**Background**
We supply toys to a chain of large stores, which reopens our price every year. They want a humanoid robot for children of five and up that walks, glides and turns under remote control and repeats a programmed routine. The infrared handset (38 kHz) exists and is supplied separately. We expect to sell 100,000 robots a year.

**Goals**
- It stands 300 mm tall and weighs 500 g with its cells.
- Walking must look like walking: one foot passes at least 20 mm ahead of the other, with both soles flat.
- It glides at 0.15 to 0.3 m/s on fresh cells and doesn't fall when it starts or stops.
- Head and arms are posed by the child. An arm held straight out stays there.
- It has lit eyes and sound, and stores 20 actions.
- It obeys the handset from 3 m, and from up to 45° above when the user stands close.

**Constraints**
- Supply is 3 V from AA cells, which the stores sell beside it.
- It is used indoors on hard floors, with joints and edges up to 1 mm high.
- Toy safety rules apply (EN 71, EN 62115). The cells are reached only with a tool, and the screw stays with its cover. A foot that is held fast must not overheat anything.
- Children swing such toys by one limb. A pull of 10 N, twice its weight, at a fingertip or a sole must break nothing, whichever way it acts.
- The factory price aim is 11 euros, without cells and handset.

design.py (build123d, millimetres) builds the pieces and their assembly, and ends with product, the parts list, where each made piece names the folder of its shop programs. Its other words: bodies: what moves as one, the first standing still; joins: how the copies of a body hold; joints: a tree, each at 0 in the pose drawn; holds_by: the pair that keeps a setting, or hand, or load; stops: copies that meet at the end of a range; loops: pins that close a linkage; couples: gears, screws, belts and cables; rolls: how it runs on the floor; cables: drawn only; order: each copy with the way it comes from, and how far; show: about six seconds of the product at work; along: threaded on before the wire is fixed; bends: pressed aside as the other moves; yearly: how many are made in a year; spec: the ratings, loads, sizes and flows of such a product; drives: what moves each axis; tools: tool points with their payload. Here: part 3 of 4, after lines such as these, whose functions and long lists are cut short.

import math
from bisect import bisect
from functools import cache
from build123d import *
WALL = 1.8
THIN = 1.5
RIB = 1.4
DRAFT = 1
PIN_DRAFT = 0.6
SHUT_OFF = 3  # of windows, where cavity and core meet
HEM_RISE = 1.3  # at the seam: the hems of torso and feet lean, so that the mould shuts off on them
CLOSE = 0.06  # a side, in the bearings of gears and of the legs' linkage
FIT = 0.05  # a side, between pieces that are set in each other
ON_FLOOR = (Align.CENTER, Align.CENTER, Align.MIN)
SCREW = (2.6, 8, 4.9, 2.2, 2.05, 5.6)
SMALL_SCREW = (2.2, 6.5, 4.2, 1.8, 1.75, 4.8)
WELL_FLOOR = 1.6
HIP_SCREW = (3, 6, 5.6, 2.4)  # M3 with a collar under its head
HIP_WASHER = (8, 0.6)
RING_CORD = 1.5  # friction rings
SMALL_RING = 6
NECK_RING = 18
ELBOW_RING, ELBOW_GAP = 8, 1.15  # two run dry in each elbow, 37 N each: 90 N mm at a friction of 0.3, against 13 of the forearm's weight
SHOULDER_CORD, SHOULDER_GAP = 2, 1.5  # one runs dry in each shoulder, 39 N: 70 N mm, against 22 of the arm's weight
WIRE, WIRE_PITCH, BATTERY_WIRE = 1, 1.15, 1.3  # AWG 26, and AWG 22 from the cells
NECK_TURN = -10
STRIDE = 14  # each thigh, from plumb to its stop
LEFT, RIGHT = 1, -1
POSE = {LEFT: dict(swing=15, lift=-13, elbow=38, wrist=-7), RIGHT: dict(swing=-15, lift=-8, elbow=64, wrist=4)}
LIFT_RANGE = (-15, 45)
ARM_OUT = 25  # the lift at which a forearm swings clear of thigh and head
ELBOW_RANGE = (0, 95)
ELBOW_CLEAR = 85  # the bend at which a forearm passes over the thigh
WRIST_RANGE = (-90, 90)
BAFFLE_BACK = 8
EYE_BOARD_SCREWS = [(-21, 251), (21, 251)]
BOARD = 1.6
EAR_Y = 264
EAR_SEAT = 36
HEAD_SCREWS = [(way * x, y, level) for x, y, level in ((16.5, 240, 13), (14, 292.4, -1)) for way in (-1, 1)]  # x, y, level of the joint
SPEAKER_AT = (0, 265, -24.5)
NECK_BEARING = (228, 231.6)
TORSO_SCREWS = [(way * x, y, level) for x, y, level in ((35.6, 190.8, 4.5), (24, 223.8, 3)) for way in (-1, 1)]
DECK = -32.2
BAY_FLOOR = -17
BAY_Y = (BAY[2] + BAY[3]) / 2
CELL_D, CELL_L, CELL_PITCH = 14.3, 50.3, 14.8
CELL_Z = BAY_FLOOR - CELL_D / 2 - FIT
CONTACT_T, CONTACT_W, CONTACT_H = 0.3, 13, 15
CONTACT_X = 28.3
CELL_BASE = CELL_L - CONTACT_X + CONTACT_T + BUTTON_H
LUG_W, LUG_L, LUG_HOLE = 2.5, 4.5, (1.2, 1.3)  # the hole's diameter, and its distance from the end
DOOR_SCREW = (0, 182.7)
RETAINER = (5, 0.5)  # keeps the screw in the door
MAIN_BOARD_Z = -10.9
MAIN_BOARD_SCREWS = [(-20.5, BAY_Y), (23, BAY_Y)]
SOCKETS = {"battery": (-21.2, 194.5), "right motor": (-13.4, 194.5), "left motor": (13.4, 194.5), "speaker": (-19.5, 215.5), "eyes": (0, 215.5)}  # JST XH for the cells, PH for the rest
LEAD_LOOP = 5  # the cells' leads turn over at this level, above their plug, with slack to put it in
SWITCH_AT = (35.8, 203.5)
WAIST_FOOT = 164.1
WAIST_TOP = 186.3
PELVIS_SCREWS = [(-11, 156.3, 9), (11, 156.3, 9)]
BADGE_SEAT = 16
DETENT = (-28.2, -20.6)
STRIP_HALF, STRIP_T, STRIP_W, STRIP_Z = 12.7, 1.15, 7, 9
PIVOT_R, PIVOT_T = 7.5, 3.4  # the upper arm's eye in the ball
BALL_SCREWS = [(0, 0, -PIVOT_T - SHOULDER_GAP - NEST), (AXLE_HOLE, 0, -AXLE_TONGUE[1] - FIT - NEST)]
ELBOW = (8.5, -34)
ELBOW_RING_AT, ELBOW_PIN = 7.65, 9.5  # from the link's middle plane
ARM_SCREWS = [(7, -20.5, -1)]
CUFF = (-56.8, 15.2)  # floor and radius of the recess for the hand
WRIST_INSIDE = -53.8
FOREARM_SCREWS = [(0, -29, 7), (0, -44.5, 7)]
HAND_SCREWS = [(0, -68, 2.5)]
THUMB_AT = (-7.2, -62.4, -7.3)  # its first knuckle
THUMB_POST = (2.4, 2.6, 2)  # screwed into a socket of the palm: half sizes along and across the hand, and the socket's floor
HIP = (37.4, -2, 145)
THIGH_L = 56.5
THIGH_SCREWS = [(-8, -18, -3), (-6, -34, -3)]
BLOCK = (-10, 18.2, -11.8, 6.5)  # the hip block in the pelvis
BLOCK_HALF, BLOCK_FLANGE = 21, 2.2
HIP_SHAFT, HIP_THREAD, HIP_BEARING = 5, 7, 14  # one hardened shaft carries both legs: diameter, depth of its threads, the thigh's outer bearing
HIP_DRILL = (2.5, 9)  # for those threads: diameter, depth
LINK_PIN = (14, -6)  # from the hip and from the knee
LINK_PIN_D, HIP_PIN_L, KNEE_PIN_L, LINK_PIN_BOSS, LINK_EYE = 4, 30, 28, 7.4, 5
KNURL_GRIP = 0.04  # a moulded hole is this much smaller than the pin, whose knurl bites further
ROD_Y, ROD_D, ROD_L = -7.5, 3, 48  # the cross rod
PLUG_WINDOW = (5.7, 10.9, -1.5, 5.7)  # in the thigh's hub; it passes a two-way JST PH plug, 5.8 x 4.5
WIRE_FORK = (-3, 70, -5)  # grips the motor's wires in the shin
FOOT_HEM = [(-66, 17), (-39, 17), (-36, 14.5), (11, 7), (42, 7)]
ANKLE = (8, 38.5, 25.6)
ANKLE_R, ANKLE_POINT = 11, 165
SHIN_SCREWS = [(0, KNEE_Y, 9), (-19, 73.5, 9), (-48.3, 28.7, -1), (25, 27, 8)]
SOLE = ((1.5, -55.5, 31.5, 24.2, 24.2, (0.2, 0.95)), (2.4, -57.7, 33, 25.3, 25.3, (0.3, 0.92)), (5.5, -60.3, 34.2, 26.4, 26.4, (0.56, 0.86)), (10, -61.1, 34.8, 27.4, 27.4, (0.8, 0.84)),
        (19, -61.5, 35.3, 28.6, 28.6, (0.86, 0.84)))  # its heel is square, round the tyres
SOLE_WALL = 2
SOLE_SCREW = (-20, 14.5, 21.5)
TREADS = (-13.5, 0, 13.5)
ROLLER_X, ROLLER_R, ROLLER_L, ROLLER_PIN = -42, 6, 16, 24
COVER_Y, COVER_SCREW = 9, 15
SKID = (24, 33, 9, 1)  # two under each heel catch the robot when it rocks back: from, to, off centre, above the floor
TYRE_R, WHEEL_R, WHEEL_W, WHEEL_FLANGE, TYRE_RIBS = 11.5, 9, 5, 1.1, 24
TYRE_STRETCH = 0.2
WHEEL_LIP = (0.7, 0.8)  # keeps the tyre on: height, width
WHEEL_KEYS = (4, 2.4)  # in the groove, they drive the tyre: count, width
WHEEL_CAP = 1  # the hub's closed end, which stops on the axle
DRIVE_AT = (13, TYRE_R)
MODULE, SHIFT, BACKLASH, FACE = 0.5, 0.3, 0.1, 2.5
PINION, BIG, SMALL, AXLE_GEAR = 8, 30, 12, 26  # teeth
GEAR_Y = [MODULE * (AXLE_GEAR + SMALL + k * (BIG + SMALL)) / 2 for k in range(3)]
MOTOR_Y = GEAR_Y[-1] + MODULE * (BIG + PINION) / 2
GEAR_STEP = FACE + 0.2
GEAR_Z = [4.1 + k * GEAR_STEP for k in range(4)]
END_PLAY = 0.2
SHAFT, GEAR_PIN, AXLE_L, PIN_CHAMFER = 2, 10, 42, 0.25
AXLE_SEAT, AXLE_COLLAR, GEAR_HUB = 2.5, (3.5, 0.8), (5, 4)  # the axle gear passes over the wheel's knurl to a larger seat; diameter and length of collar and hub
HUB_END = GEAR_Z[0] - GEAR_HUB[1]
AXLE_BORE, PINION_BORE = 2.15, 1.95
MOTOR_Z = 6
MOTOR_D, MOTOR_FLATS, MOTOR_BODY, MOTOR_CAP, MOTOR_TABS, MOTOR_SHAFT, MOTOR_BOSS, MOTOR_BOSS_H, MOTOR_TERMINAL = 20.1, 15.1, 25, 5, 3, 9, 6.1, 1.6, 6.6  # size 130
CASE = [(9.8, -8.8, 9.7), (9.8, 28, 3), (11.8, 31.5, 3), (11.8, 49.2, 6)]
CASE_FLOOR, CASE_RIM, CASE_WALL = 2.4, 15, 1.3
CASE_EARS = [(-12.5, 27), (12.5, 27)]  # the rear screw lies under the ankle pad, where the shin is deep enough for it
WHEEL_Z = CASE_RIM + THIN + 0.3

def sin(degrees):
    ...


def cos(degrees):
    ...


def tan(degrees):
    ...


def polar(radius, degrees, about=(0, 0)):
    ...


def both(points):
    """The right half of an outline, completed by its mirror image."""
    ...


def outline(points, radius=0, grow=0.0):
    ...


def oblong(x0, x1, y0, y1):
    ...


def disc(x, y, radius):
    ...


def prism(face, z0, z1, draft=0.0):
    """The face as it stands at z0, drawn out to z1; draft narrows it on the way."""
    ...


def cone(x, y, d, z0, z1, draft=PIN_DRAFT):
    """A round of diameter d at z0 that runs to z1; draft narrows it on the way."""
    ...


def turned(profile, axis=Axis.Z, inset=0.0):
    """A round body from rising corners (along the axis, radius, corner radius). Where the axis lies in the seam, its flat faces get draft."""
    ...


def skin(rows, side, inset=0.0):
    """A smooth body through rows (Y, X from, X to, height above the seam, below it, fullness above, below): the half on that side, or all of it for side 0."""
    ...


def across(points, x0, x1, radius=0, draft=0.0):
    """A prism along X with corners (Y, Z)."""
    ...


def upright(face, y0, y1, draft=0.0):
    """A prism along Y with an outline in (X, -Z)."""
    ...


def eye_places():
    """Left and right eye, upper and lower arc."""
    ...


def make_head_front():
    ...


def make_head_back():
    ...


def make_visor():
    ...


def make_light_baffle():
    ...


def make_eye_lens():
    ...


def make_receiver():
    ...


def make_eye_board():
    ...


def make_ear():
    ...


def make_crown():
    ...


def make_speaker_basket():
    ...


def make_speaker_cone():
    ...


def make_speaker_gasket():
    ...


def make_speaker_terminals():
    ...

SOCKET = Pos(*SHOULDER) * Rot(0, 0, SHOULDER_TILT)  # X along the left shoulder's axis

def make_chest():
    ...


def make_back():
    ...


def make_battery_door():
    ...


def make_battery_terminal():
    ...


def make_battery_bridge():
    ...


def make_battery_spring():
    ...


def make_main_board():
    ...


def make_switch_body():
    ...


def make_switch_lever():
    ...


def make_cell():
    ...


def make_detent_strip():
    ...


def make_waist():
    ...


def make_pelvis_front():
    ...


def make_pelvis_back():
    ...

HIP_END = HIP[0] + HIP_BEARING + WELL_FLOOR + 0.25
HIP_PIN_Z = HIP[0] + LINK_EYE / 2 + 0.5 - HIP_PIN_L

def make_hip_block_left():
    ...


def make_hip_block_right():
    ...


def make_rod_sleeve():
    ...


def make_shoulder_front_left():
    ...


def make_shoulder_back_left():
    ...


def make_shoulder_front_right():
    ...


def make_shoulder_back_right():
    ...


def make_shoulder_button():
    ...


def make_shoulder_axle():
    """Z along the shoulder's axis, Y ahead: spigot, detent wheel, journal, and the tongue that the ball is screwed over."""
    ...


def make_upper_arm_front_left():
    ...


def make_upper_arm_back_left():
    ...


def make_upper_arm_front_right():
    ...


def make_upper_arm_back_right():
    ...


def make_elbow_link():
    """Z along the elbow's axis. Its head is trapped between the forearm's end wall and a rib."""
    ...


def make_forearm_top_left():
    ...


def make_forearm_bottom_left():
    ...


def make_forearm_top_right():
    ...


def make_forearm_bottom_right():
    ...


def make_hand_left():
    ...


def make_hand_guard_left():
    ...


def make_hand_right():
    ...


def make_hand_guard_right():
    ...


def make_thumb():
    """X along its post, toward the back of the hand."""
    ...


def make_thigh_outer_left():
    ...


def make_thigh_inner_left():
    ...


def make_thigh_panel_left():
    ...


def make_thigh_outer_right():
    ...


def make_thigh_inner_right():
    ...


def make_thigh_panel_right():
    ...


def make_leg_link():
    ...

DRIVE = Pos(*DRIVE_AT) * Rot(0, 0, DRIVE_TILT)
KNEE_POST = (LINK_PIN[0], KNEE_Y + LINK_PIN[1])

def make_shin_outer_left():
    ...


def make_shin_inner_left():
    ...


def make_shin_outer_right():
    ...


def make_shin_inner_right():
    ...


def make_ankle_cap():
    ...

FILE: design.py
def sole_top(reach=0.0):
    """All above the hem."""
    (x0, y0), *between, (x1, y1) = FOOT_HEM
    far = 32 + reach
    above = outline([(x0 - reach - 2, y0), *between, (x1 + reach, y1), (x1 + reach, 30 + reach), (x0 - reach - 2, 30 + reach)], grow=(far + 1) * tan(SHUT_OFF) + 2 * FIT - HEM_RISE)
    return prism(above, far, 0, SHUT_OFF) + prism(above, -far, 0, SHUT_OFF)


def wheel_sides(way, grow=0.0):
    return sorted((way * (WHEEL_Z - 0.6 - grow), way * (WHEEL_Z + WHEEL_W + 0.6 + grow)))


def wheel_reliefs(grow=0.0):
    """Room round the tyres, above their slots."""
    return [cone(*DRIVE_AT, 2 * (TYRE_R + 0.7 + grow), *wheel_sides(way, grow), 0) - upright(disc(0, 0, 60), -5, SOLE[0][0] + 1 - grow) for way in (-1, 1)]


def gearbox_relief(grow=0.0):
    return upright(outline(oblong(DRIVE_AT[0] - 5, DRIVE_AT[0] + 5, -WHEEL_Z, WHEEL_Z), grow=grow), SOLE[0][0] + 1 - grow, 6)


@cache
def make_sole():
    x, y, z = SOLE_SCREW
    floor = SOLE[0][0] + SOLE_WALL
    notches = [upright(outline(oblong(-63, -45, at - 1.8, at + 1.8)), 0, 8.5, 3) for at in TREADS]
    notches += [Pos(-43, 0, way * 11) * Rot(0, way * 50, 0) * upright(outline(oblong(-25, -9, -1.8, 1.8)), 0, 8.5, 3) for way in (-1, 1)]
    wells_outside = [upright(disc(x, way * z, SCREW[5] / 2 + 1.45), floor - 1, y, PIN_DRAFT) for way in (-1, 1)]
    seats = [upright(outline(oblong(ROLLER_X - 2.6, ROLLER_X + 2.6, *sorted((way * (ROLLER_L / 2 + 0.3), way * (COVER_SCREW + 2.5)))), 0.8), floor - 1, COVER_Y, DRAFT) for way in (-1, 1)]
    toe_key, heel_key = [(-62, 0), (-52, 0), (-52.3, 19.9), (-56.5, 19.9), (-56.7, 15), (-62, 15)], [(27, 0), (36, 0), (36, 6), (32.1, 6), (32, 10.5), (27.1, 10.5)]
    keys = [upright(outline(oblong(-63, 37, way * 8 - 0.7, way * 8 + 0.7)), floor - 1, 20, PIN_DRAFT) & prism(outline(key), -10, 10) for key in (toe_key, heel_key) for way in (-1, 1)]
    x0, x1, off, clear = SKID
    skids = [upright(outline(oblong(x0, x1, way * off - 0.9, way * off + 0.9), 0.8), 7, clear, DRAFT) for way in (-1, 1)]
    with BuildPart() as sole:
        add(skin(SOLE, 0))
        add(Compound(notches).cut(skin(SOLE, 0, 0.9)).solids(), mode=Mode.SUBTRACT)
        add(skids)
        add([sole_top(), skin(SOLE, 0, SOLE_WALL)], mode=Mode.SUBTRACT)
        add([piece & skin(SOLE, 0, 1).fuse(sole_top()) for piece in (*wells_outside, *seats, *keys)])
        for way in (-1, 1):
            add(upright(disc(x, way * z, SCREW[2] / 2 + 0.4), 0, y - WELL_FLOOR, PIN_DRAFT), mode=Mode.SUBTRACT)
            add(upright(disc(x, way * z, SCREW[0] / 2 + 0.15), y - 3, y + 1), mode=Mode.SUBTRACT)
            add(upright(disc(ROLLER_X, way * COVER_SCREW, SMALL_SCREW[4] / 2 + 0.04), COVER_Y + 0.1, COVER_Y - 5.8, PIN_DRAFT), mode=Mode.SUBTRACT)
            add(upright(outline(oblong(DRIVE_AT[0] - 8.5, DRIVE_AT[0] + 8.5, *wheel_sides(way))), 0, 6), mode=Mode.SUBTRACT)
        add([gearbox_relief(), *wheel_reliefs()], mode=Mode.SUBTRACT)
        add(upright(outline(oblong(ROLLER_X - ROLLER_R, ROLLER_X + ROLLER_R, -ROLLER_L / 2 - 0.3, ROLLER_L / 2 + 0.3), 0.5), 0, floor + 0.5), mode=Mode.SUBTRACT)
        add(prism(outline([(ROLLER_X - 1.1, COVER_Y + 1), (ROLLER_X - 1.05, ROLLER_R - 1.05, 1), (ROLLER_X + 1.05, ROLLER_R - 1.05, 1), (ROLLER_X + 1.1, COVER_Y + 1)]), -ROLLER_PIN / 2 - 0.2, ROLLER_PIN / 2 + 0.2), mode=Mode.SUBTRACT)
    return sole.part


def make_roller():
    half = ROLLER_L / 2
    with BuildPart() as roller:
        with BuildSketch(Plane.XZ):
            side = [(SHAFT / 2 + 0.15, half), (2.2, half), (2.3, 0.8), (ROLLER_R - 1.5, 0.8), (ROLLER_R - 1.4, half), (ROLLER_R - 0.1, half)]
            Polygon((SHAFT / 2 + CLOSE, 0), *side, (ROLLER_R, 0), *[(r, -z) for r, z in reversed(side)], align=None)
        revolve(axis=Axis.Z)
    return roller.part


def make_roller_cover():
    """Z up, Y along the roller; its two fingers hold the pin down."""
    with BuildPart() as cover:
        with BuildSketch():
            RectangleRounded(2 * ROLLER_R + 4, ROLLER_L + 4.5, 2)
            SlotOverall(2 * COVER_SCREW + 6, 6, rotation=90)
        extrude(amount=CASE_WALL)
        with BuildSketch(Plane.XY.offset(CASE_WALL)):
            RectangleRounded(2 * ROLLER_R + 3.4, ROLLER_L + 3.4, 1.8)
        extrude(amount=3.7, taper=3)
        with BuildSketch():
            RectangleRounded(2 * ROLLER_R + 0.8, ROLLER_L + 1, 0.5)
        extrude(amount=3.7, taper=3, mode=Mode.SUBTRACT)
        with BuildSketch(), GridLocations(1, ROLLER_PIN - 2.3, 1, 2):
            Rectangle(1.9, 2.4)
        extrude(amount=ROLLER_R + SHAFT / 2 - COVER_Y)
        with GridLocations(1, 2 * COVER_SCREW, 1, 2):
            Cylinder(SMALL_SCREW[0] / 2 + 0.15, 5, mode=Mode.SUBTRACT)
    return cover.part


# ---- Foot drive

def teeth(count, shift, first):
    """Involute teeth of 20 degrees; the middle of one stands at the angle first."""
    pitch = MODULE * count / 2
    base, tip, root = pitch * cos(20), pitch + MODULE * (0.95 + shift), pitch + MODULE * (shift - 1.25)

    def half_angle(radius):
        lean = math.acos(min(base / radius, 1))
        return math.degrees((MODULE * (math.pi / 2 + 2 * shift * tan(20)) - BACKLASH / 2) / (2 * pitch) + tan(20) - math.radians(20) - math.tan(lean) + lean)

    start, edges = max(base, root + 0.05), []
    radii = (start, (start + tip) / 2, tip)
    for k in range(count):
        at = first + k * 360 / count
        rise, fall = ([polar(radius, at + way * half_angle(radius)) for radius in radii] for way in (-1, 1))
        roots = [polar(root, angle) for angle in (at - half_angle(start), at + half_angle(start), at + 360 / count - half_angle(start))]
        edges += [Edge.make_line(roots[0], rise[0]), Edge.make_three_point_arc(*rise), Edge.make_line(rise[2], fall[2]), Edge.make_three_point_arc(*fall[::-1]),
                  Edge.make_line(fall[0], roots[1]), Edge.make_line(roots[1], roots[2])]
    return Face(Wire(edges))


def make_pinion():
    with BuildPart() as pinion:
        extrude(teeth(PINION, SHIFT, 90), MOTOR_Z + MOTOR_SHAFT - GEAR_Z[-1], dir=(0, 0, 1))  # pressed flush with the shaft's end
        Cylinder(PINION_BORE / 2, 10, mode=Mode.SUBTRACT)
    return pinion.part


def make_cluster_gear():
    with BuildPart() as gear:
        extrude(teeth(SMALL, SHIFT, 90), GEAR_STEP, dir=(0, 0, 1))
        extrude(Pos(0, 0, GEAR_STEP) * teeth(BIG, -SHIFT, 90 + 180 / BIG), FACE, dir=(0, 0, 1))
        Cylinder(SHAFT / 2 + CLOSE, 20, mode=Mode.SUBTRACT)
    return gear.part


def make_axle_gear():
    bore = (AXLE_SEAT - KNURL_GRIP) / 2
    with BuildPart() as gear:
        extrude(teeth(AXLE_GEAR, -SHIFT, 90 + 180 / AXLE_GEAR), FACE, dir=(0, 0, 1))
        add(cone(0, 0, GEAR_HUB[0], 0, -GEAR_HUB[1], DRAFT))
        add(turned([(-GEAR_HUB[1] - 0.1, bore + 0.3), (0.3 - GEAR_HUB[1], bore), (FACE + 0.1, bore)]), mode=Mode.SUBTRACT)
    return gear.part


def gear_pins():
    """Place of each cluster gear's pin, and its ends."""
    return [(y, z + (GEAR_STEP + FACE - GEAR_PIN) / 2, z + (GEAR_STEP + FACE + GEAR_PIN) / 2) for y, z in zip(GEAR_Y, GEAR_Z)]


def case_plan(grow=0.0):
    with BuildSketch() as plan:
        add(outline(both(CASE), grow=grow))
        for x, y in CASE_EARS:
            with Locations((x - math.copysign(3, x), y)):
                SlotCenterToCenter(6, 6.4)
        with Locations(*CASE_EARS):
            Circle(SCREW[0] / 2 + 0.15, mode=Mode.SUBTRACT)
    return plan.sketch


def motor_section(grow=0.0):
    return (disc(0, 0, MOTOR_D / 2 + grow) & outline(oblong(-MOTOR_D, MOTOR_D, -MOTOR_FLATS / 2 - grow, MOTOR_FLATS / 2 + grow))).faces()[0]


def case_chamber(grow=0.0):
    chamber = prism(outline(both(CASE), grow=grow - CASE_WALL), CASE_RIM + 0.01, CASE_FLOOR + RIB - grow, PIN_DRAFT)
    return chamber - prism(outline(oblong(-20, 20, MOTOR_Y - MOTOR_FLATS / 2 - RIB + grow, 60)), 0, MOTOR_Z + THIN - grow, PIN_DRAFT)


def axle_relief(grow=0.0):
    """Room for the gear's hub, a step for the axle's collar to run on, and a core down to the bearing."""
    hub, step = GEAR_HUB[0] / 2 + 0.3 + grow, HUB_END - AXLE_COLLAR[1] - END_PLAY / 2 - grow
    return turned([(3.2 - WHEEL_Z - grow, 1.2 + grow), (step, 1.35 + grow), (step, hub - 0.05), (CASE_FLOOR + RIB + 0.5, hub)])


def make_gearbox_case():
    cup = CASE_FLOOR - 11
    with BuildPart() as case:
        add(prism(outline(both(CASE)), CASE_RIM, CASE_FLOOR, PIN_DRAFT))
        extrude(Plane.XY.offset(CASE_RIM) * case_plan(-0.5), CASE_WALL, dir=(0, 0, -1))
        add(Pos(0, MOTOR_Y) * prism(motor_section(RIB + 0.1), CASE_FLOOR + 0.1, cup, PIN_DRAFT))
        add(turned([(0.2 - WHEEL_Z, 2.5), (HUB_END - 4, 2.7), (HUB_END - 2, 4.1), (CASE_FLOOR + 0.1, 4.2)]))
        add(prism(outline(oblong(-0.65, 0.65, 2.3, GEAR_Y[0])), CASE_FLOOR + 0.1, -12, PIN_DRAFT) & across([(0, 3), (GEAR_Y[0] - 1, 3), (0, -16)], -1, 1))  # gusset
        add(case_chamber(), mode=Mode.SUBTRACT)
        add([cone(0, y, 4.2, z - END_PLAY, min(low - 1.1, CASE_FLOOR + 0.5), -PIN_DRAFT) for (y, low, high), z in zip(gear_pins(), GEAR_Z)])
        add([cone(0, y, SHAFT + 0.05, low - 0.1, high, 0) for y, low, high in gear_pins()], mode=Mode.SUBTRACT)
        add(Pos(0, MOTOR_Y) * prism(motor_section(0.05 + (MOTOR_Z - cup + 0.1) * tan(PIN_DRAFT)), cup - 0.1, MOTOR_Z, PIN_DRAFT), mode=Mode.SUBTRACT)
        add([cone(0, MOTOR_Y, MOTOR_BOSS + 0.1, 0, MOTOR_Z + 3, 0), axle_relief(), cone(0, 0, AXLE_BORE, 0, -WHEEL_Z, 0)], mode=Mode.SUBTRACT)
    return case.part


def make_gearbox_lid():
    top = CASE_RIM + THIN
    with BuildPart() as lid:
        extrude(Plane.XY.offset(CASE_RIM) * case_plan(), THIN, dir=(0, 0, 1))
        with BuildSketch(Plane.XY.offset(CASE_RIM)):
            add(outline(both(CASE), grow=-CASE_WALL - 0.08))
            add(outline(both(CASE), grow=-CASE_WALL - 1.2), mode=Mode.SUBTRACT)
            add(outline(oblong(-20, 20, GEAR_Y[1], MOTOR_Y)), mode=Mode.SUBTRACT)
        extrude(amount=-1.5)
        add([cone(0, y, 4.2, z + GEAR_STEP + FACE + END_PLAY, max(high + 1.1, top - 0.5), -PIN_DRAFT) for (y, low, high), z in zip(gear_pins(), GEAR_Z)])
        add(cone(0, 0, 4.6, CASE_RIM - 1.5, top - 0.5, -PIN_DRAFT))
        add([cone(0, y, SHAFT + 0.05, low, high + 0.1, 0) for y, low, high in gear_pins()], mode=Mode.SUBTRACT)
        add([cone(0, 0, AXLE_BORE, 0, 20, 0), cone(0, MOTOR_Y, 6.5, CASE_RIM - 0.1, CASE_RIM + 0.5, 0)], mode=Mode.SUBTRACT)
    return lid.part


def knurled_pin(d, length):
    """Its knurl is rolled on, and is left out of the shape"""
    with BuildPart() as pin:
        Cylinder(d / 2, length)
        chamfer(pin.edges().filter_by(GeomType.CIRCLE), PIN_CHAMFER)
    return pin.part


def axle_profile():
    """Corners (along the axle, radius)."""
    r, seat, collar, end, top = SHAFT / 2, AXLE_SEAT / 2, AXLE_COLLAR[0] / 2, AXLE_L / 2, GEAR_Z[0] + FACE
    low = HUB_END - AXLE_COLLAR[1]
    return [(-end, r - PIN_CHAMFER), (PIN_CHAMFER - end, r), (low, r), (low, collar), (HUB_END, collar), (HUB_END, seat), (top - 0.5, seat), (top, r), (end - PIN_CHAMFER, r), (end, r - PIN_CHAMFER)]


def make_axle():
    """Its knurls are rolled on, and are left out of the shape"""
    with BuildPart() as axle:
        add(turned(axle_profile()))
    return axle.part


def make_hip_pin():
    return knurled_pin(LINK_PIN_D, HIP_PIN_L)


def make_hip_shaft():
    drill, depth = HIP_DRILL
    with BuildPart() as shaft:
        Cylinder(HIP_SHAFT / 2, 2 * HIP_END)
        chamfer(shaft.edges().filter_by(GeomType.CIRCLE), PIN_CHAMFER)
        for way in (1, -1):
            with Locations(Plane((0, 0, way * HIP_END), z_dir=(0, 0, way))):
                Hole(HIP_SCREW[0] / 2, HIP_THREAD)
                Hole(drill / 2, depth)
                with Locations((0, 0, -depth)):
                    Cone(0, drill / 2, drill / 2 / tan(59), align=(Align.CENTER, Align.CENTER, Align.MAX), mode=Mode.SUBTRACT)
    return shaft.part


def make_cross_rod():
    return knurled_pin(ROD_D, ROD_L)


def wheel_keys():
    (count, wide), (lip, lip_w) = WHEEL_KEYS, WHEEL_LIP
    key = outline(oblong(WHEEL_R - 1, WHEEL_R + lip - 0.1, -wide / 2, wide / 2))
    return [Rot(0, 0, k * 360 / count) * prism(key, WHEEL_FLANGE, WHEEL_W - lip_w) for k in range(count)]


def make_wheel():
    """The tyre lies in a groove between flange and lip."""
    bore, end, (lip, lip_w) = (SHAFT - KNURL_GRIP) / 2, AXLE_L / 2 - WHEEL_Z, WHEEL_LIP
    with BuildPart() as wheel:
        with BuildSketch(Plane.XZ):
            Polygon((SHAFT / 2 + 0.25, 0), (2.5, 0), (2.55, 0.2), (WHEEL_R + 0.8, 0.2), (WHEEL_R + 0.8, WHEEL_FLANGE), (WHEEL_R, WHEEL_FLANGE), (WHEEL_R, WHEEL_W - lip_w), (WHEEL_R + lip, WHEEL_W - lip_w),
                    (WHEEL_R + lip, WHEEL_W - 0.3), (WHEEL_R + lip - 0.3, WHEEL_W), (WHEEL_R - 1.2, WHEEL_W), (WHEEL_R - 1.3, 1.6), (2.6, 1.6), (2.5, end + WHEEL_CAP), (0, end + WHEEL_CAP), (0, end), (bore, end),
                    (bore, 0.3), align=None)
        revolve(axis=Axis.Z)
        add(wheel_keys())
    return wheel.part


def tyre_rebate(grow=0.0):
    return cone(0, 0, 2 * (WHEEL_R + WHEEL_LIP[0] + grow), WHEEL_W - WHEEL_LIP[1] - grow, WHEEL_W + 1, 0)


def make_tyre():
    with BuildPart() as tyre:
        with BuildSketch(Plane.XY.offset(WHEEL_FLANGE)):
            Circle(TYRE_R)
            with PolarLocations(TYRE_R, TYRE_RIBS, start_angle=180 / TYRE_RIBS):
                Circle(0.6, mode=Mode.SUBTRACT)
            Circle(WHEEL_R - TYRE_STRETCH, mode=Mode.SUBTRACT)
        extrude(amount=WHEEL_W - WHEEL_FLANGE)
        add([tyre_rebate(), *wheel_keys()], mode=Mode.SUBTRACT)
    return tyre.part


def make_motor():
    with BuildPart() as motor:
        extrude(motor_section(), MOTOR_BODY - MOTOR_CAP, dir=(0, 0, -1))
        fillet(motor.faces().sort_by(Axis.Z)[-1].edges(), 0.9)
        extrude(motor_section(-0.5), MOTOR_BODY, dir=(0, 0, -1))
        with Locations((0, 0, -MOTOR_BODY - MOTOR_TABS / 2)):
            Cylinder(MOTOR_BOSS / 2, MOTOR_BODY + MOTOR_TABS / 2 + MOTOR_BOSS_H, align=ON_FLOOR)
            with GridLocations(2 * MOTOR_TERMINAL, 1, 2, 1):
                Box(0.4, 2, MOTOR_TABS)
        Cylinder(SHAFT / 2 + 0.02, 2 * MOTOR_BOSS_H + 2, mode=Mode.SUBTRACT)
    return motor.part


def make_motor_shaft():
    with BuildPart() as shaft:
        with Locations((0, 0, -MOTOR_BOSS_H - 0.9)):
            Cylinder(SHAFT / 2, MOTOR_SHAFT + MOTOR_BOSS_H + 0.9, align=ON_FLOOR)
        chamfer(shaft.edges().group_by(Axis.Z)[-1], 0.2)
    return shaft.part


def make_motor_capacitor():
    """In the motor's frame, its leads on the two terminals."""
    x, y, z = MOTOR_TERMINAL - 0.45, -7.2, -MOTOR_BODY - 1.2
    with BuildPart() as capacitor:
        with Locations((0, y, z)):
            Cylinder(2, 2)
            Box(2 * x, 0.5, 0.5)
        with Locations((x, y - 0.25, z), (-x, y - 0.25, z)):
            Box(0.5, 0.8 - y, 0.5, align=(Align.CENTER, Align.MIN, Align.CENTER))
    return capacitor.part


# ---- Standard parts

def pan_screw(d, length, head, high, point, collar=None):
    with BuildPart() as screw:
        with BuildSketch(Plane.XZ):
            under = [(collar[0] / 2, 0), (collar[0] / 2, collar[1]), (head / 2, collar[1])] if collar else [(head / 2, 0)]
            add(outline([(0, -length), (d / 2 - point[0], -length), (d / 2, point[1] - length), (d / 2, 0), *under, (head / 2, high, high / 2), (0, high)]))
        revolve(axis=Axis.Z)
        with Locations((0, 0, high)):
            Box(d, 0.6, 2.2, mode=Mode.SUBTRACT)
            Box(0.6, d, 2.2, mode=Mode.SUBTRACT)
    return screw.part


def make_screw():
    return pan_screw(*SCREW[:4], (1.05, 2.08))


def make_small_screw():
    return pan_screw(*SMALL_SCREW[:4], (0.9, 1.76))


def make_hip_screw():
    return pan_screw(*HIP_SCREW, (0.3, 0.3), HIP_WASHER)


def make_door_screw():
    return pan_screw(2.5, 6, 5, 2.1, (0.3, 0.3))


def make_screw_retainer():
    with BuildPart() as washer:
        with BuildSketch():
            Circle(RETAINER[0] / 2)
            Circle(1.25, mode=Mode.SUBTRACT)
        extrude(amount=RETAINER[1])
    return washer.part


def make_door_nut():
    with BuildPart() as nut:
        with BuildSketch():
            RegularPolygon(2.5, 6, major_radius=False)
            Circle(1.25, mode=Mode.SUBTRACT)
        extrude(amount=2)
    return nut.part


def dowel(d, length):
    with BuildPart() as pin:
        Cylinder(d / 2, length, align=ON_FLOOR)
        chamfer(pin.edges().filter_by(GeomType.CIRCLE), d / 10)
    return pin.part


def make_gear_pin():
    return dowel(SHAFT, GEAR_PIN)


def make_knee_pin():
    return dowel(LINK_PIN_D, KNEE_PIN_L)


def make_roller_pin():
    return dowel(SHAFT, ROLLER_PIN)


def ring(bore, cord=RING_CORD):
    with BuildPart() as rubber:
        Torus((bore + cord) / 2, cord / 2)
    return rubber.part


def make_shoulder_ring():
    return ring(SMALL_RING, SHOULDER_CORD)


def make_elbow_ring():
    return ring(ELBOW_RING)


def make_wrist_ring():
    return ring(SMALL_RING)


def make_neck_ring():
    return ring(NECK_RING)


# ---- Places. The robot faces -y, and +x is its left

SIDES = {LEFT: "left", RIGHT: "right"}
UPRIGHT = Location(Plane((0, 0, 0), x_dir=(1, 0, 0), z_dir=(0, -1, 0)))
SIDEWAYS = Location(Plane.YZ)
FLIP = Rot(180, 0, 0)
HEAD_AT = Rot(0, 0, NECK_TURN) * UPRIGHT
BLOCK_AT = Pos(0, *HIP[1:]) * SIDEWAYS
ROD_REACH = BLOCK_HALF + 0.2 + WALL / 2
ROD_TURN = math.degrees(math.atan(-ROD_Y * sin(STRIDE) / ROD_REACH))
ROD_AT = BLOCK_AT * Pos(0, ROD_Y * cos(STRIDE)) * Rot(0, ROD_TURN, 0)
SPEAKER_PLACE = HEAD_AT * Pos(*SPEAKER_AT) * Rot(0, 180, 0)
TERMINALS_AT = [UPRIGHT * Pos(-CONTACT_X, BAY_Y + way * CELL_PITCH / 2, BAY_FLOOR) * Rot(-90, 90, 0) for way in SIDES]
BRIDGE_AT = UPRIGHT * Pos(CONTACT_X, BAY_Y, BAY_FLOOR) * Rot(-90, -90, 0)
SWITCH_PLACE = UPRIGHT * Pos(*SWITCH_AT, MAIN_BOARD_Z) * Rot(0, 180, -90)  # its lever is up for off, and down for on


def left_frames(way):
    pose, stride = POSE[way], way * STRIDE
    at = dict(torso=UPRIGHT, socket=UPRIGHT * SOCKET, block=BLOCK_AT)
    at["ball"] = at["socket"] * Rot(-pose["swing"], 0, 0)
    at["upper"] = at["ball"] * Rot(0, 0, pose["lift"])
    at["forearm"] = at["upper"] * Pos(*ELBOW) * Rot(-pose["elbow"], 0, 0)
    at["hand"] = at["forearm"] * Rot(0, 90 + pose["wrist"], 0)
    at["thigh"] = Pos(*HIP) * SIDEWAYS * Rot(0, 0, stride)
    at["link"] = Pos(*HIP) * SIDEWAYS * Pos(*LINK_PIN) * Rot(0, 0, stride)
    at["foot"] = Pos(HIP[0], HIP[1] + THIGH_L * sin(stride), 0) * SIDEWAYS
    at["drive"] = at["foot"] * DRIVE
    return at


FRAMES = {way: left_frames(way) for way in SIDES}


def place(way, frame, local=Location(), thin="X"):
    """A place in a limb's frame. On the right it is mirrored, and so is the piece's own axis named by thin."""
    at = Plane(FRAMES[way][frame] * local)
    if way == LEFT:
        return Location(at)
    origin, x, z = (Vector(-v.X, v.Y, v.Z) for v in (at.origin, at.x_dir, at.z_dir))
    return Location(Plane(origin, -x, z) if thin == "X" else Plane(origin, x, -z))


def on_both(frame, *spots, thin="X"):
    return [place(way, frame, local, thin) for way in SIDES for local in spots or [Location()]]


def seats(joints, side):
    """Screws in the wells on that side."""
    return [Pos(x, y, level + side * WELL_FLOOR) * Rot(90 - 90 * side, 0, 0) for x, y, level in joints]


COVER_AT = Pos(ROLLER_X, COVER_Y) * Rot(-90, 0, 0)
WHEELS_AT = (Pos(0, 0, WHEEL_Z), Pos(0, 0, -WHEEL_Z) * Rot(0, 180, 0))
MOTOR_AT = Pos(0, MOTOR_Y, MOTOR_Z)


if __name__ == "__main__":
    screw, small_screw, ear, lens, cell, terminal = make_screw(), make_small_screw(), make_ear(), make_eye_lens(), make_cell(), make_battery_terminal()
    button, shoulder_axle, strip, elbow_link, thumb = make_shoulder_button(), make_shoulder_axle(), make_detent_strip(), make_elbow_link(), make_thumb()
    spring, hip_pin, knee_pin, shoulder_ring, elbow_ring, wrist_ring = make_battery_spring(), make_hip_pin(), make_knee_pin(), make_shoulder_ring(), make_elbow_ring(), make_wrist_ring()
    leg_link, hip_screw, ankle_cap, sole, roller, roller_pin, roller_cover = make_leg_link(), make_hip_screw(), make_ankle_cap(), make_sole(), make_roller(), make_roller_pin(), make_roller_cover()
    case, lid, motor, motor_shaft, capacitor, pinion = make_gearbox_case(), make_gearbox_lid(), make_motor(), make_motor_shaft(), make_motor_capacitor(), make_pinion()
    cluster_gear, gear_pin, axle_gear, axle, wheel, tyre = make_cluster_gear(), make_gear_pin(), make_axle_gear(), make_axle(), make_wheel(), make_tyre()
    assembly = Compound(children=[
        HEAD_AT * make_head_front(),  # Head front-1
        HEAD_AT * make_head_back(),  # Head back-1
        HEAD_AT * make_visor(),  # Visor-1
        HEAD_AT * make_light_baffle(),  # Light baffle-1
        *[HEAD_AT * at * lens for at in eye_places()],  # Eye lens
        HEAD_AT * Pos(0, 0, BAFFLE_BACK - BOARD) * make_eye_board(),  # Eye board-1
        HEAD_AT * make_receiver(),  # Receiver-1
        *[HEAD_AT * Pos(x, y, BAFFLE_BACK - BOARD) * FLIP * small_screw for x, y in EYE_BOARD_SCREWS],  # Eye board screw
        *[HEAD_AT * Pos(way * EAR_SEAT, EAR_Y) * Rot(0, way * 90, 0) * ear for way in SIDES],  # Ear
        HEAD_AT * make_crown(),  # Crown-1
        SPEAKER_PLACE * make_speaker_basket(),  # Speaker basket-1
        SPEAKER_PLACE * make_speaker_cone(),  # Speaker cone-1
        SPEAKER_PLACE * make_speaker_gasket(),  # Speaker gasket-1
        SPEAKER_PLACE * make_speaker_terminals(),  # Speaker terminals-1
        *[HEAD_AT * at * screw for at in seats(HEAD_SCREWS, -1)],  # Head screw
        Pos(0, 0, sum(NECK_BEARING) / 2) * make_neck_ring(),  # Neck ring-1
        UPRIGHT * make_chest(),  # Chest-1
        UPRIGHT * make_back(),  # Back-1
        *[UPRIGHT * at * screw for at in seats(TORSO_SCREWS, -1)],  # Torso screw
        UPRIGHT * Pos(0, 0, MAIN_BOARD_Z) * make_main_board(),  # Main board-1
        *[UPRIGHT * Pos(x, y, MAIN_BOARD_Z + BOARD) * small_screw for x, y in MAIN_BOARD_SCREWS],  # Main board screw
        SWITCH_PLACE * make_switch_body(),  # Switch-1
        SWITCH_PLACE * make_switch_lever(),  # Switch lever-1
        *[at * terminal for at in TERMINALS_AT],  # Battery terminal
        BRIDGE_AT * make_battery_bridge(),  # Battery bridge-1
        *[UPRIGHT * Pos(way * CELL_BASE, BAY_Y + way * CELL_PITCH / 2, CELL_Z) * Rot(0, way * 90, 0) * spring for way in SIDES],  # Battery spring
        *[UPRIGHT * Pos(way * CELL_BASE, BAY_Y + way * CELL_PITCH / 2, CELL_Z) * Rot(0, -way * 90, 0) * cell for way in SIDES],  # Cell
        UPRIGHT * make_battery_door(),  # Battery door-1
        UPRIGHT * Pos(*DOOR_SCREW, DECK - WALL) * FLIP * make_door_screw(),  # Door screw-1
        UPRIGHT * Pos(*DOOR_SCREW, DECK - RETAINER[1]) * make_screw_retainer(),  # Screw retainer-1
        UPRIGHT * Pos(*DOOR_SCREW, DECK + WALL) * make_door_nut(),  # Door nut-1
        *[at * strip for at in on_both("socket", SIDEWAYS * Pos(0, STRIP_Z, DETENT[0] + 0.1 + STRIP_W / 2))],  # Detent strip
        UPRIGHT * make_waist(),  # Waist-1
        UPRIGHT * make_pelvis_front(),  # Pelvis front-1
        UPRIGHT * make_pelvis_back(),  # Pelvis back-1
        *[UPRIGHT * at * screw for at in seats(PELVIS_SCREWS, -1)],  # Pelvis screw
        *[at * shoulder_axle for at in on_both("ball", SIDEWAYS)],  # Shoulder axle
        place(LEFT, "ball") * make_shoulder_front_left(),  # Shoulder front left-1
        place(RIGHT, "ball") * make_shoulder_front_right(),  # Shoulder front right-1
        place(LEFT, "ball") * make_shoulder_back_left(),  # Shoulder back left-1
        place(RIGHT, "ball") * make_shoulder_back_right(),  # Shoulder back right-1
        *[at * button for at in on_both("ball", Pos(0, 0, BADGE_SEAT))],  # Shoulder button
        *[at * screw for at in on_both("ball", *seats(BALL_SCREWS, -1))],  # Shoulder screw
        *[at * shoulder_ring for at in on_both("ball", Pos(0, 0, -PIVOT_T - SHOULDER_GAP / 2))],  # Shoulder ring
        place(LEFT, "upper") * make_upper_arm_front_left(),  # Upper arm front left-1

        place(RIGHT, "upper") * make_upper_arm_front_right(),  # Upper arm front right-1
        place(LEFT, "upper") * make_upper_arm_back_left(),  # Upper arm back left-1
        place(RIGHT, "upper") * make_upper_arm_back_right(),  # Upper arm back right-1
        *[at * screw for at in on_both("upper", *seats(ARM_SCREWS, -1))],  # Upper arm screw
        *[at * elbow_link for at in on_both("forearm", Rot(0, 90, 0))],  # Elbow link
        *[at * elbow_ring for at in on_both("forearm", *[Pos(way * ELBOW_RING_AT, 0) * Rot(0, 90, 0) for way in SIDES])],  # Elbow ring
        place(LEFT, "forearm") * make_forearm_top_left(),  # Forearm top left-1
        place(RIGHT, "forearm") * make_forearm_top_right(),  # Forearm top right-1
        place(LEFT, "forearm") * make_forearm_bottom_left(),  # Forearm bottom left-1
        place(RIGHT, "forearm") * make_forearm_bottom_right(),  # Forearm bottom right-1
        *[at * screw for at in on_both("forearm", *seats(FOREARM_SCREWS, -1))],  # Forearm screw
        *[at * wrist_ring for at in on_both("hand", Pos(0, (CUFF[0] + WRIST_INSIDE) / 2) * Rot(90, 0, 0))],  # Wrist ring
        place(LEFT, "hand") * make_hand_left(),  # Hand left-1
        place(RIGHT, "hand") * make_hand_right(),  # Hand right-1
        place(LEFT, "hand") * make_hand_guard_left(),  # Hand guard left-1
        place(RIGHT, "hand") * make_hand_guard_right(),  # Hand guard right-1
        *[at * small_screw for at in on_both("hand", *seats(HAND_SCREWS, -1))],  # Hand screw
        *[at * thumb for at in on_both("hand", Pos(*THUMB_AT) * Rot(0, -90, 0), thin="Z")],  # Thumb
        *[at * small_screw for at in on_both("hand", Pos(*THUMB_AT[:2], THUMB_POST[2] + WELL_FLOOR))],  # Thumb screw
        place(LEFT, "block") * make_hip_block_left(),  # Hip block left-1
        place(RIGHT, "block") * make_hip_block_right(),  # Hip block right-1
        ROD_AT * make_rod_sleeve(),  # Rod sleeve-1
        ROD_AT * make_cross_rod(),  # Cross rod-1
        BLOCK_AT * make_hip_shaft(),  # Hip shaft-1
        *[at * hip_screw for at in on_both("block", Pos(0, 0, HIP_END))],  # Hip screw
        place(LEFT, "thigh") * make_thigh_outer_left(),  # Thigh outer left-1
        place(RIGHT, "thigh") * make_thigh_outer_right(),  # Thigh outer right-1
        place(LEFT, "thigh") * make_thigh_inner_left(),  # Thigh inner left-1
        place(RIGHT, "thigh") * make_thigh_inner_right(),  # Thigh inner right-1
        place(LEFT, "thigh") * make_thigh_panel_left(),  # Thigh panel left-1
        place(RIGHT, "thigh") * make_thigh_panel_right(),  # Thigh panel right-1
        *[at * screw for at in on_both("thigh", *seats(THIGH_SCREWS, 1))],  # Thigh screw
        *[at * leg_link for at in on_both("link")],  # Leg link
        *[at * hip_pin for at in on_both("block", Pos(*LINK_PIN, HIP_PIN_Z + HIP_PIN_L / 2))],  # Hip pin
        *[at * knee_pin for at in on_both("foot", Pos(*KNEE_POST, -KNEE_PIN_L / 2))],  # Knee pin
        place(LEFT, "foot") * make_shin_outer_left(),  # Shin outer left-1
        place(RIGHT, "foot") * make_shin_outer_right(),  # Shin outer right-1
        place(LEFT, "foot") * make_shin_inner_left(),  # Shin inner left-1
        place(RIGHT, "foot") * make_shin_inner_right(),  # Shin inner right-1
        *[at * screw for at in on_both("foot", *seats(SHIN_SCREWS, -1))],  # Shin screw
        *[at * ankle_cap for at in on_both("foot", Pos(*ANKLE) * Rot(0, 0, ANKLE_POINT - 90), Pos(*ANKLE[:2], -ANKLE[2]) * Rot(180, 0, 270 - ANKLE_POINT))],  # Ankle cap
        *[at * sole for at in on_both("foot", thin="Z")],  # Sole
        *[at * screw for at in on_both("foot", *[Pos(SOLE_SCREW[0], SOLE_SCREW[1] - WELL_FLOOR, way * SOLE_SCREW[2]) * Rot(90, 0, 0) for way in SIDES])],  # Sole screw
        *[at * roller for at in on_both("foot", Pos(ROLLER_X, ROLLER_R))],  # Roller
        *[at * roller_pin for at in on_both("foot", Pos(ROLLER_X, ROLLER_R, -ROLLER_PIN / 2))],  # Roller pin
        *[at * roller_cover for at in on_both("foot", COVER_AT)],  # Roller cover
        *[at * small_screw for at in on_both("foot", *[COVER_AT * Pos(0, way * COVER_SCREW, CASE_WALL) for way in SIDES])],  # Cover screw
        *[at * case for at in on_both("drive")],  # Gearbox case
        *[at * lid for at in on_both("drive")],  # Gearbox lid
        *[at * screw for at in on_both("drive", *[Pos(x, y, CASE_RIM - CASE_WALL) * FLIP for x, y in CASE_EARS])],  # Gearbox screw
        *[at * motor for at in on_both("drive", MOTOR_AT)],  # Motor
        *[at * motor_shaft for at in on_both("drive", MOTOR_AT)],  # Motor shaft
        *[at * capacitor for at in on_both("drive", MOTOR_AT)],  # Motor capacitor
        *[at * pinion for at in on_both("drive", Pos(0, MOTOR_Y, GEAR_Z[-1]))],  # Pinion
        *[at * cluster_gear for at in on_both("drive", *[Pos(0, y, z) for y, z in zip(GEAR_Y, GEAR_Z)])],  # Cluster gear
        *[at * gear_pin for at in on_both("drive", *[Pos(0, y, low) for y, low, high in gear_pins()])],  # Gear pin
        *[at * axle_gear for at in on_both("drive", Pos(0, 0, GEAR_Z[0]))],  # Axle gear
        *[at * axle for at in on_both("drive")],  # Axle
        *[at * wheel for at in on_both("drive", *WHEELS_AT)],  # Wheel
        *[at * tyre for at in on_both("drive", *WHEELS_AT)],  # Tyre
    ])


# ---- The product

def made(material, finish, *names, **more):
    return {name: {"folder": name.lower().replace(" ", "_"), "material": material, "finish": finish, **more} for name in names}


def bought(what, *names, **more):
    return {name: {"bought": what, **more} for name in names}


def handed(*names):
    return [f"{name} {side}" for name in names for side in SIDES.values()]


def copies(name, count):
    return [f"{name}-{k + 1}" for k in range(count)]


def own(way, name, each=1):
    """That side's copies of a piece that both sides share."""
    return copies(name, 2 * each)[each * (way == RIGHT):][:each]


def one(way, name):
    """That side's only copy of a piece, handed or shared."""
    return f"{name} {SIDES[way]}-1" if name in HANDED else own(way, name)[0]


def listed(vector):
    return [round(value, 4) for value in vector]


def spot(way, frame, *point):
    return listed(place(way, frame, Pos(*point)).position)


def heading(way, frame, *direction):
    return listed(Vector(spot(way, frame, *direction)) - Vector(spot(way, frame, 0, 0, 0)))


def hinge(name, on, moves, way, frame, point, axis, span=None, posed=0, **more):
    """On the right the axis is mirrored, so that both sides count alike."""
    joint = {"name": name, "type": "hinge", "on": on, "moves": moves, "at": spot(way, frame, *point), "axis": [way * value for value in heading(way, frame, *axis)], **more}
    return {**joint, "range": [end - posed for end in span]} if span else joint


def put(what, direction=None, travel=40, **more):
    return {"put": [what] if isinstance(what, str) else what, **({"from": listed(direction), "travel": travel} if direction else {}), **more}


def group(name, *steps):
    return {"group": name, "steps": list(steps)}


WHITE_HANDED = ("Shoulder front", "Shoulder back", "Upper arm front", "Upper arm back", "Forearm top", "Forearm bottom", "Hand guard", "Hip block", "Thigh outer", "Thigh inner", "Shin outer", "Shin inner")
BLACK_HANDED = ("Hand", "Thigh panel")
HANDED = WHITE_HANDED + BLACK_HANDED
STAGES = ("third gear", "second gear", "first gear")
Z = (0, 0, 1)
AHEAD, BEHIND = (0, -1, 0), (0, 1, 0)
FACING, NAPE = (way * Vector(Plane(HEAD_AT).z_dir) for way in (1, -1))


def limb_bodies(way):
    side = SIDES[way]

    def those(*names, **several):
        return [*(one(way, name) for name in names), *(copy for name, each in several.items() for copy in own(way, name.replace("_", " "), each))]

    return {
        f"{side} foot": those("Shin outer", "Shin inner", "Knee pin", "Sole", "Roller pin", "Roller cover", "Gearbox case", "Gearbox lid", "Motor", "Motor capacitor",
                              Shin_screw=4, Ankle_cap=2, Sole_screw=2, Cover_screw=2, Gearbox_screw=2, Gear_pin=3),
        f"{side} wheels": those("Axle", "Axle gear", Wheel=2, Tyre=2),
        **{f"{side} {stage}": [gear] for stage, gear in zip(STAGES, own(way, "Cluster gear", 3))},
        f"{side} rotor": those("Motor shaft", "Pinion"),
        f"{side} roller": those("Roller"),
        f"{side} thigh": those("Thigh outer", "Thigh inner", "Thigh panel", Thigh_screw=2),
        f"{side} link": those("Leg link"),
        f"{side} shoulder": those("Shoulder axle", "Shoulder front", "Shoulder back", "Shoulder button", "Shoulder ring", Shoulder_screw=2),
        f"{side} upper arm": those("Upper arm front", "Upper arm back", "Upper arm screw", Elbow_ring=2),
        f"{side} forearm": those("Elbow link", "Forearm top", "Forearm bottom", Forearm_screw=2),
        f"{side} hand": those("Hand", "Hand guard", "Hand screw", "Thumb", "Thumb screw", "Wrist ring"),
    }


def limb_joins(way):
    axle, shins = one(way, "Axle"), (one(way, "Shin outer"), one(way, "Shin inner"))
    return [[one(way, "Pinion"), one(way, "Motor shaft"), "press"], [one(way, "Axle gear"), axle, "press"], *([wheel, axle, "press"] for wheel in own(way, "Wheel", 2)),
            *([tyre, wheel, "press"] for tyre, wheel in zip(own(way, "Tyre", 2), own(way, "Wheel", 2))), [one(way, "Motor capacitor"), one(way, "Motor"), "solder"],
            *([cap, shell, "glue"] for cap, shell in zip(own(way, "Ankle cap", 2), shins)), [one(way, "Thigh panel"), one(way, "Thigh outer"), "press"],
            [one(way, "Hip pin"), one(way, "Hip block"), "press"], [one(way, "Knee pin"), shins[0], "press"],
            [one(way, "Shoulder button"), one(way, "Shoulder front"), "glue"],
            [one(way, "Upper arm front"), one(way, "Upper arm back"), "glue"]]  # solvent on the ends of the elbow's barrel, where the stop prises at the seam


def limb_joints(way):
    side, pose = SIDES[way], POSE[way]
    foot, shoulder, upper, forearm_name = (f"{side} {name}" for name in ("foot", "shoulder", "upper arm", "forearm"))
    raised_arm, bent_arm = {f"{side} lift": ARM_OUT - pose["lift"]}, {f"{side} elbow": ELBOW_CLEAR - pose["elbow"]}
    return [
        hinge(f"{side} wheels", foot, f"{side} wheels", way, "drive", (0, 0, 0), Z),
        *(hinge(f"{side} {stage}", foot, f"{side} {stage}", way, "drive", (0, y, z), Z) for stage, y, z in zip(STAGES, GEAR_Y, GEAR_Z)),
        hinge(f"{side} rotor", foot, f"{side} rotor", way, "drive", (0, MOTOR_Y, MOTOR_Z), Z),
        hinge(f"{side} roller", foot, f"{side} roller", way, "foot", (ROLLER_X, ROLLER_R, 0), Z),
        hinge(f"{side} link", "trunk", f"{side} link", way, "link", (0, 0, 0), Z),
        hinge(f"{side} swing", "trunk", shoulder, way, "socket", (0, 0, 0), (-1, 0, 0), after=raised_arm, holds_by=[one(way, "Detent strip"), one(way, "Shoulder axle")]),
        hinge(f"{side} lift", shoulder, upper, way, "ball", (0, 0, 0), Z, LIFT_RANGE, pose["lift"], after=bent_arm, holds_by=[one(way, "Shoulder ring"), one(way, "Upper arm back")]),
        hinge(f"{side} elbow", upper, forearm_name, way, "forearm", (0, 0, 0), (-1, 0, 0), ELBOW_RANGE, pose["elbow"], after=raised_arm, holds_by=[own(way, "Elbow ring", 2)[0], one(way, "Elbow link")]),
        hinge(f"{side} wrist", forearm_name, f"{side} hand", way, "forearm", (0, WRIST_INSIDE, 0), (0, 1, 0), WRIST_RANGE, pose["wrist"], holds_by=[one(way, "Wrist ring"), one(way, "Forearm top")]),
    ]


def limb_stops(way):
    meetings = (("lift", LIFT_RANGE, "Upper arm front", one(way, "Shoulder front")), ("wrist", WRIST_RANGE, "Hand", one(way, "Forearm bottom")))
    stops = [(joint, end, one(way, moving), fixed) for joint, span, moving, fixed in meetings for end in span]
    stops += [("elbow", end, one(way, "Elbow link"), one(way, half)) for end, half in zip(ELBOW_RANGE, ("Upper arm back", "Upper arm front"))]
    return [{"joint": f"{SIDES[way]} {joint}", "at": end - POSE[way][joint], "between": between} for joint, end, *between in stops]


def leg_loops(way):
    """The link keeps the trunk upright over the foot; the cross rod makes one thigh go back as the other goes forward."""
    side = SIDES[way]
    return [{"between": [f"{side} link", f"{side} foot"], "at": spot(way, "foot", *KNEE_POST, 0), "axis": [1, 0, 0]},
            {"type": "slot", "between": ["cross rod", f"{side} thigh"], "at": spot(way, "thigh", 0, ROD_Y, ROD_REACH - HIP[0]), "axis": listed(Z), "along": listed(Plane(ROD_AT).z_dir)}]


def gear_train(way):
    joints = [f"{SIDES[way]} {name}" for name in ("wheels", *STAGES, "rotor")]
    gears = [one(way, "Axle gear"), *own(way, "Cluster gear", 3), one(way, "Pinion")]
    ratios = (AXLE_GEAR / SMALL, BIG / SMALL, BIG / SMALL, BIG / PINION)
    return [{"follows": joints[k + 1], "drive": joints[k], "ratio": -ratio, "between": [gears[k + 1], gears[k]]} for k, ratio in enumerate(ratios)]


def leg_steps(way):
    side, out, inward = SIDES[way], (way, 0, 0), (-way, 0, 0)
    up, down = Z, (0, 0, -1)
    gears, wheels, tyres = own(way, "Cluster gear", 3), own(way, "Wheel", 2), own(way, "Tyre", 2)
    return [
        group(f"{side} motor", put([one(way, "Motor"), one(way, "Motor shaft")]), put(one(way, "Motor capacitor"), inward)),
        group(f"{side} axle", put(one(way, "Axle")), put(one(way, "Axle gear"), out)),
        *(group(f"{side} wheel {k + 1}", put(wheels[k]), put(tyres[k], (out, inward)[k])) for k in range(2)),
        group(f"{side} gearbox", put(one(way, "Gearbox case")), put(f"@{side} motor", inward), put(f"@{side} axle", out, 50), put(own(way, "Gear pin", 3), out), *(put(gear, out) for gear in gears),
              put(one(way, "Pinion"), out), put(one(way, "Gearbox lid"), out), put(f"@{side} wheel 1", out), put(f"@{side} wheel 2", inward)),
        # The link goes onto the hip pin in the open thigh. The motor's lead is laid in beside it, its plug through the hub's window, and is soldered to the motor in the open shin
        group(f"{side} thigh", put(one(way, "Hip block")), put(one(way, "Hip pin"), out), put(one(way, "Thigh inner"), out), put(one(way, "Leg link"), out), put(one(way, "Thigh outer"), out), put(own(way, "Thigh screw", 2), out)),
        group(f"{side} roller", put(one(way, "Roller")), put(one(way, "Roller pin"), out)),
        group(f"{side} sole", put(one(way, "Sole")), put(f"@{side} roller", up), put(one(way, "Roller cover"), up), put(own(way, "Cover screw", 2), up)),
        group(f"{side} leg", put(one(way, "Shin outer")), put(one(way, "Knee pin"), inward), put(f"@{side} gearbox", inward, 60), put(own(way, "Gearbox screw", 2), inward, 50), put(f"@{side} thigh", inward, 60), put(one(way, "Shin inner"), inward, 60),
              put(own(way, "Shin screw", 4), inward, 50), put(f"@{side} sole", down), put(own(way, "Sole screw", 2), down), put(own(way, "Ankle cap", 2)[0], out), put(own(way, "Ankle cap", 2)[1], inward)),
    ]


def arm_steps(way):
    side = SIDES[way]
    back = {frame: heading(way, frame, 0, 0, -1) for frame in ("ball", "forearm", "hand")}
    straighten = {"at": spot(way, "forearm", 0, 0, 0), "axis": [way * value for value in heading(way, "forearm", 1, 0, 0)], "angle": POSE[way]["elbow"]}
    return [
        group(f"{side} hand", put(one(way, "Hand")), put(one(way, "Thumb"), back["hand"], 20), put(one(way, "Thumb screw"), heading(way, "hand", *Z)), put(one(way, "Hand guard"), heading(way, "hand", *Z)),
              put(one(way, "Hand screw"), back["hand"]), put(one(way, "Wrist ring"), heading(way, "hand", 0, 1, 0))),
        group(f"{side} forearm", put(one(way, "Forearm top")), put(f"@{side} hand", back["forearm"]), put(one(way, "Elbow link"), back["forearm"]), put(one(way, "Forearm bottom"), back["forearm"]),
              put(own(way, "Forearm screw", 2), back["forearm"]), *(put(rubber, heading(way, "forearm", out, 0, 0)) for rubber, out in zip(own(way, "Elbow ring", 2), SIDES))),
        group(f"{side} upper arm", put(one(way, "Upper arm front")), put(f"@{side} forearm", back["ball"], turn=straighten), put(one(way, "Upper arm back"), back["ball"]), put(one(way, "Upper arm screw"), back["ball"])),
        group(f"{side} arm", put(one(way, "Shoulder front")), put(one(way, "Shoulder button"), heading(way, "ball", *Z)), put(one(way, "Shoulder axle"), back["ball"]), put(f"@{side} upper arm", back["ball"]),
              put(one(way, "Shoulder ring"), back["ball"]), put(one(way, "Shoulder back"), back["ball"]), put(own(way, "Shoulder screw", 2), back["ball"])),
    ]


def loom(finishes, *stations, d=WIRE):
    """Wires side by side through stations (body, place, the step from wire to wire in that place's frame)."""
    middles = [at.position for body, at, step in stations]
    runs = [(b - a).normalized() for a, b in zip(middles, middles[1:])]
    courses = [listed((a + b).normalized()) for a, b in zip(runs[:1] + runs, runs + runs[-1:])]
    return [{"d": d, "finish": f"{finish} plastic", "through": [[body, listed((at * Pos(Vector(step) * (k - (len(finishes) - 1) / 2))).position), course] for (body, at, step), course in zip(stations, courses)]}
            for k, finish in enumerate(finishes)]


def plug(name):
    """The last stations of a loom, down into its socket on the main board."""
    return [("trunk", UPRIGHT * Pos(*SOCKETS[name], MAIN_BOARD_Z + BOARD + up), (2, 0, 0)) for up in (7, 0)]


def motor_loom(way):
    side, tail = SIDES[way], MOTOR_Z - MOTOR_BODY - MOTOR_TABS / 2
    along_x, along_z = (WIRE_PITCH, 0, 0), (0, 0, WIRE_PITCH)
    wx, wy = sum(PLUG_WINDOW[:2]) / 2, sum(PLUG_WINDOW[2:]) / 2
    stations = [(f"{side} foot", "drive", (0, MOTOR_Y + 1, tail), (2 * MOTOR_TERMINAL, 0, 0)), (f"{side} foot", "drive", (1, MOTOR_Y + 9, tail + 2), (10, 0, 0)), (f"{side} foot", "foot", WIRE_FORK, along_x),
                (f"{side} thigh", "thigh", (-5, -THIGH_L - 7.5, 0), along_x), (f"{side} thigh", "thigh", (-8.2, -THIGH_L, 0), along_x), (f"{side} thigh", "thigh", (0.5, -THIGH_L + 14, -2), along_x),
                (f"{side} thigh", "thigh", (3.5, -27, -5), along_x), (f"{side} thigh", "thigh", (6.5, -6, -6), along_x), (f"{side} thigh", "thigh", (wx - 0.5, wy - 1, -9), along_x),
                *(("trunk", "block", (wx, wy, BLOCK_HALF + out), along_x) for out in (3, -1)), ("trunk", "block", (wx, BLOCK[3], BLOCK_HALF - 4), along_x)]
    x, y = SOCKETS[f"{side} motor"]
    rising = [((way * 17.3, WAIST_FOOT - 6, -2), along_z), ((way * 16, WAIST_FOOT + 1, 3), along_z), ((x, WAIST_TOP - 8, 5), along_x), ((x, y - 4, 3), (2, 0, 0))]
    return loom(("red", "black"), *((body, place(way, frame, Pos(*point)), step) for body, frame, point, step in stations),
                *(("trunk", UPRIGHT * Pos(*point), step) for point, step in rising), *plug(f"{side} motor"))


def head_loom(name, finishes, start, step, *route):
    """From the head, down the hollow neck."""
    wires = (WIRE_PITCH, 0, 0)
    (x, y), (low, high), z = SOCKETS[name], NECK_BEARING, route[-1][2]
    return loom(finishes, ("head", HEAD_AT * Pos(*start), step), *(("head", HEAD_AT * Pos(*point), wires) for point in route), ("trunk", UPRIGHT * Pos(x / 6, low - 4, z), wires),
                ("trunk", UPRIGHT * Pos(x * 0.7, y + 2.5, 1.5), (1.8, 0, 0)), *plug(name))


def battery_lead(finish, lug_y, pin, high):
    x, y = SOCKETS["battery"]
    points = [(CONTACT_T - CONTACT_X, lug_y, BAY_FLOOR + LUG_L - 0.4), (-CONTACT_X - 0.5, lug_y, LEAD_LOOP), ((x + pin - CONTACT_X) / 2, (lug_y + y) / 2, LEAD_LOOP + high),
              (x + pin + 0.3, y, LEAD_LOOP), (x + pin, y, MAIN_BOARD_Z + BOARD)]
    return loom([finish], *(("trunk", UPRIGHT * Pos(*point), (0, 0, 0)) for point in points), d=BATTERY_WIRE)


def each_side(function):
    return [item for way in SIDES for item in function(way)]


SPEAKER_COPIES = [f"Speaker {part}-1" for part in ("basket", "cone", "gasket", "terminals")]
CONTACTS = [*copies("Battery terminal", 2), "Battery bridge-1"]
HEAD_COPIES = ["Head front-1", "Head back-1", "Visor-1", "Light baffle-1", "Eye board-1", "Receiver-1", "Crown-1", *SPEAKER_COPIES, "Neck ring-1", *copies("Eye lens", 4), *copies("Eye board screw", 2), *copies("Ear", 2),
               *copies("Head screw", 4)]
TRUNK_COPIES = ["Chest-1", "Back-1", "Waist-1", "Pelvis front-1", "Pelvis back-1", "Hip block left-1", "Hip block right-1", "Hip shaft-1", "Main board-1", "Switch-1", "Battery bridge-1", "Battery door-1", "Door screw-1",
                "Screw retainer-1", "Door nut-1", *copies("Torso screw", 4),
                *(copy for name in ("Main board screw", "Battery terminal", "Battery spring", "Cell", "Detent strip", "Pelvis screw", "Hip screw", "Hip pin") for copy in copies(name, 2))]
MOTOR = "small brushed DC motor 130, 3 V, 12000 rpm"
SPEAKER = "small loudspeaker 28 x 5, 8 ohm, 0.5 W"
SWITCH = "slide switch SPDT, 12.7 x 6.9, 4 mm travel, lever 4"
MOTOR_TORQUE, MOTOR_STALL, MOTOR_RPM, GEAR_YIELD = 0.0007, 0.0035, 9500, 0.6  # N m and rpm under load
IDLE_AMPS, RUN_AMPS, STALL_AMPS, PEAK_AMPS = 0.15, 0.5, 2.1, 1.2  # the motor on a stiff 3 V, and what cells, fuse, bridge and leads let it draw when it is blocked
MOTOR_PEAK = MOTOR_STALL * (PEAK_AMPS - IDLE_AMPS) / (STALL_AMPS - IDLE_AMPS)
STEP = {"left hip": -2 * STRIDE}

product = {
    "name": "Xtrem Bots toy robot",
    "yearly": 100000,
    "pieces": {
        **made("ABS", "white plastic", "Head front", "Head back", "Chest", "Back", "Battery door", "Pelvis front", "Pelvis back", "Elbow link", "Leg link", "Gearbox case", "Gearbox lid", "Roller cover",
               *handed(*WHITE_HANDED)),
        **made("ABS", "black plastic", "Light baffle", "Ear", "Crown", "Waist", "Shoulder button", "Thumb", "Ankle cap", "Sole", *handed(*BLACK_HANDED)),
        **made("PC", "black clear plastic", "Visor"),
        **made("PC", "#9ff5f0 plastic", "Eye lens"),
        **made("acetal (POM)", "white plastic", "Shoulder axle", "Rod sleeve", "Pinion", "Cluster gear", "Axle gear", "Roller"),
        **made("acetal (POM)", "black plastic", "Wheel"),
        **made("acetal (POM)", "white plastic", "Detent strip", flexible=True),
        **made("TPE", "black rubber", "Tyre"),
        **made("steel DC01", "nickel", "Battery terminal", "Battery bridge"),
        **made("spring steel", "nickel", "Battery spring"),
        **made("cold-heading steel C10C", "nickel", "Axle"),
        **made("bolt steel 23MnB4", "nickel", "Cross rod", "Hip pin", "Hip shaft"),
        **made("FR4", "green plastic", "Main board"),
        **made("FR4", "black plastic", "Eye board"),
        **bought("TAPPING 2.6x8", "Head screw", "Torso screw", "Pelvis screw", "Shoulder screw", "Upper arm screw", "Forearm screw", "Thigh screw", "Shin screw", "Sole screw", "Gearbox screw"),
        **bought("TAPPING 2.2x6.5", "Eye board screw", "Main board screw", "Thumb screw", "Hand screw", "Cover screw"),
        **bought("washer-head screw M3 x 6 with nylon locking patch", "Hip screw", material="steel", finish="zinc steel", grams=0.8,
                 threads=[{"male": True, "d": HIP_SCREW[0], "pitch": 0.5, "from": [0, 0, 0], "to": [0, 0, -HIP_SCREW[1]]}]),
        **bought("ISO7045 M2.5x6", "Door screw"),
        **bought("ISO4032 M2.5", "Door nut"),
        **bought("nylon retaining washer for M2.5, 5 x 0.5", "Screw retainer", material="PA6", finish="white plastic", grams=0.01),
        **bought(f"ORING {SMALL_RING}x{RING_CORD}", "Wrist ring"),
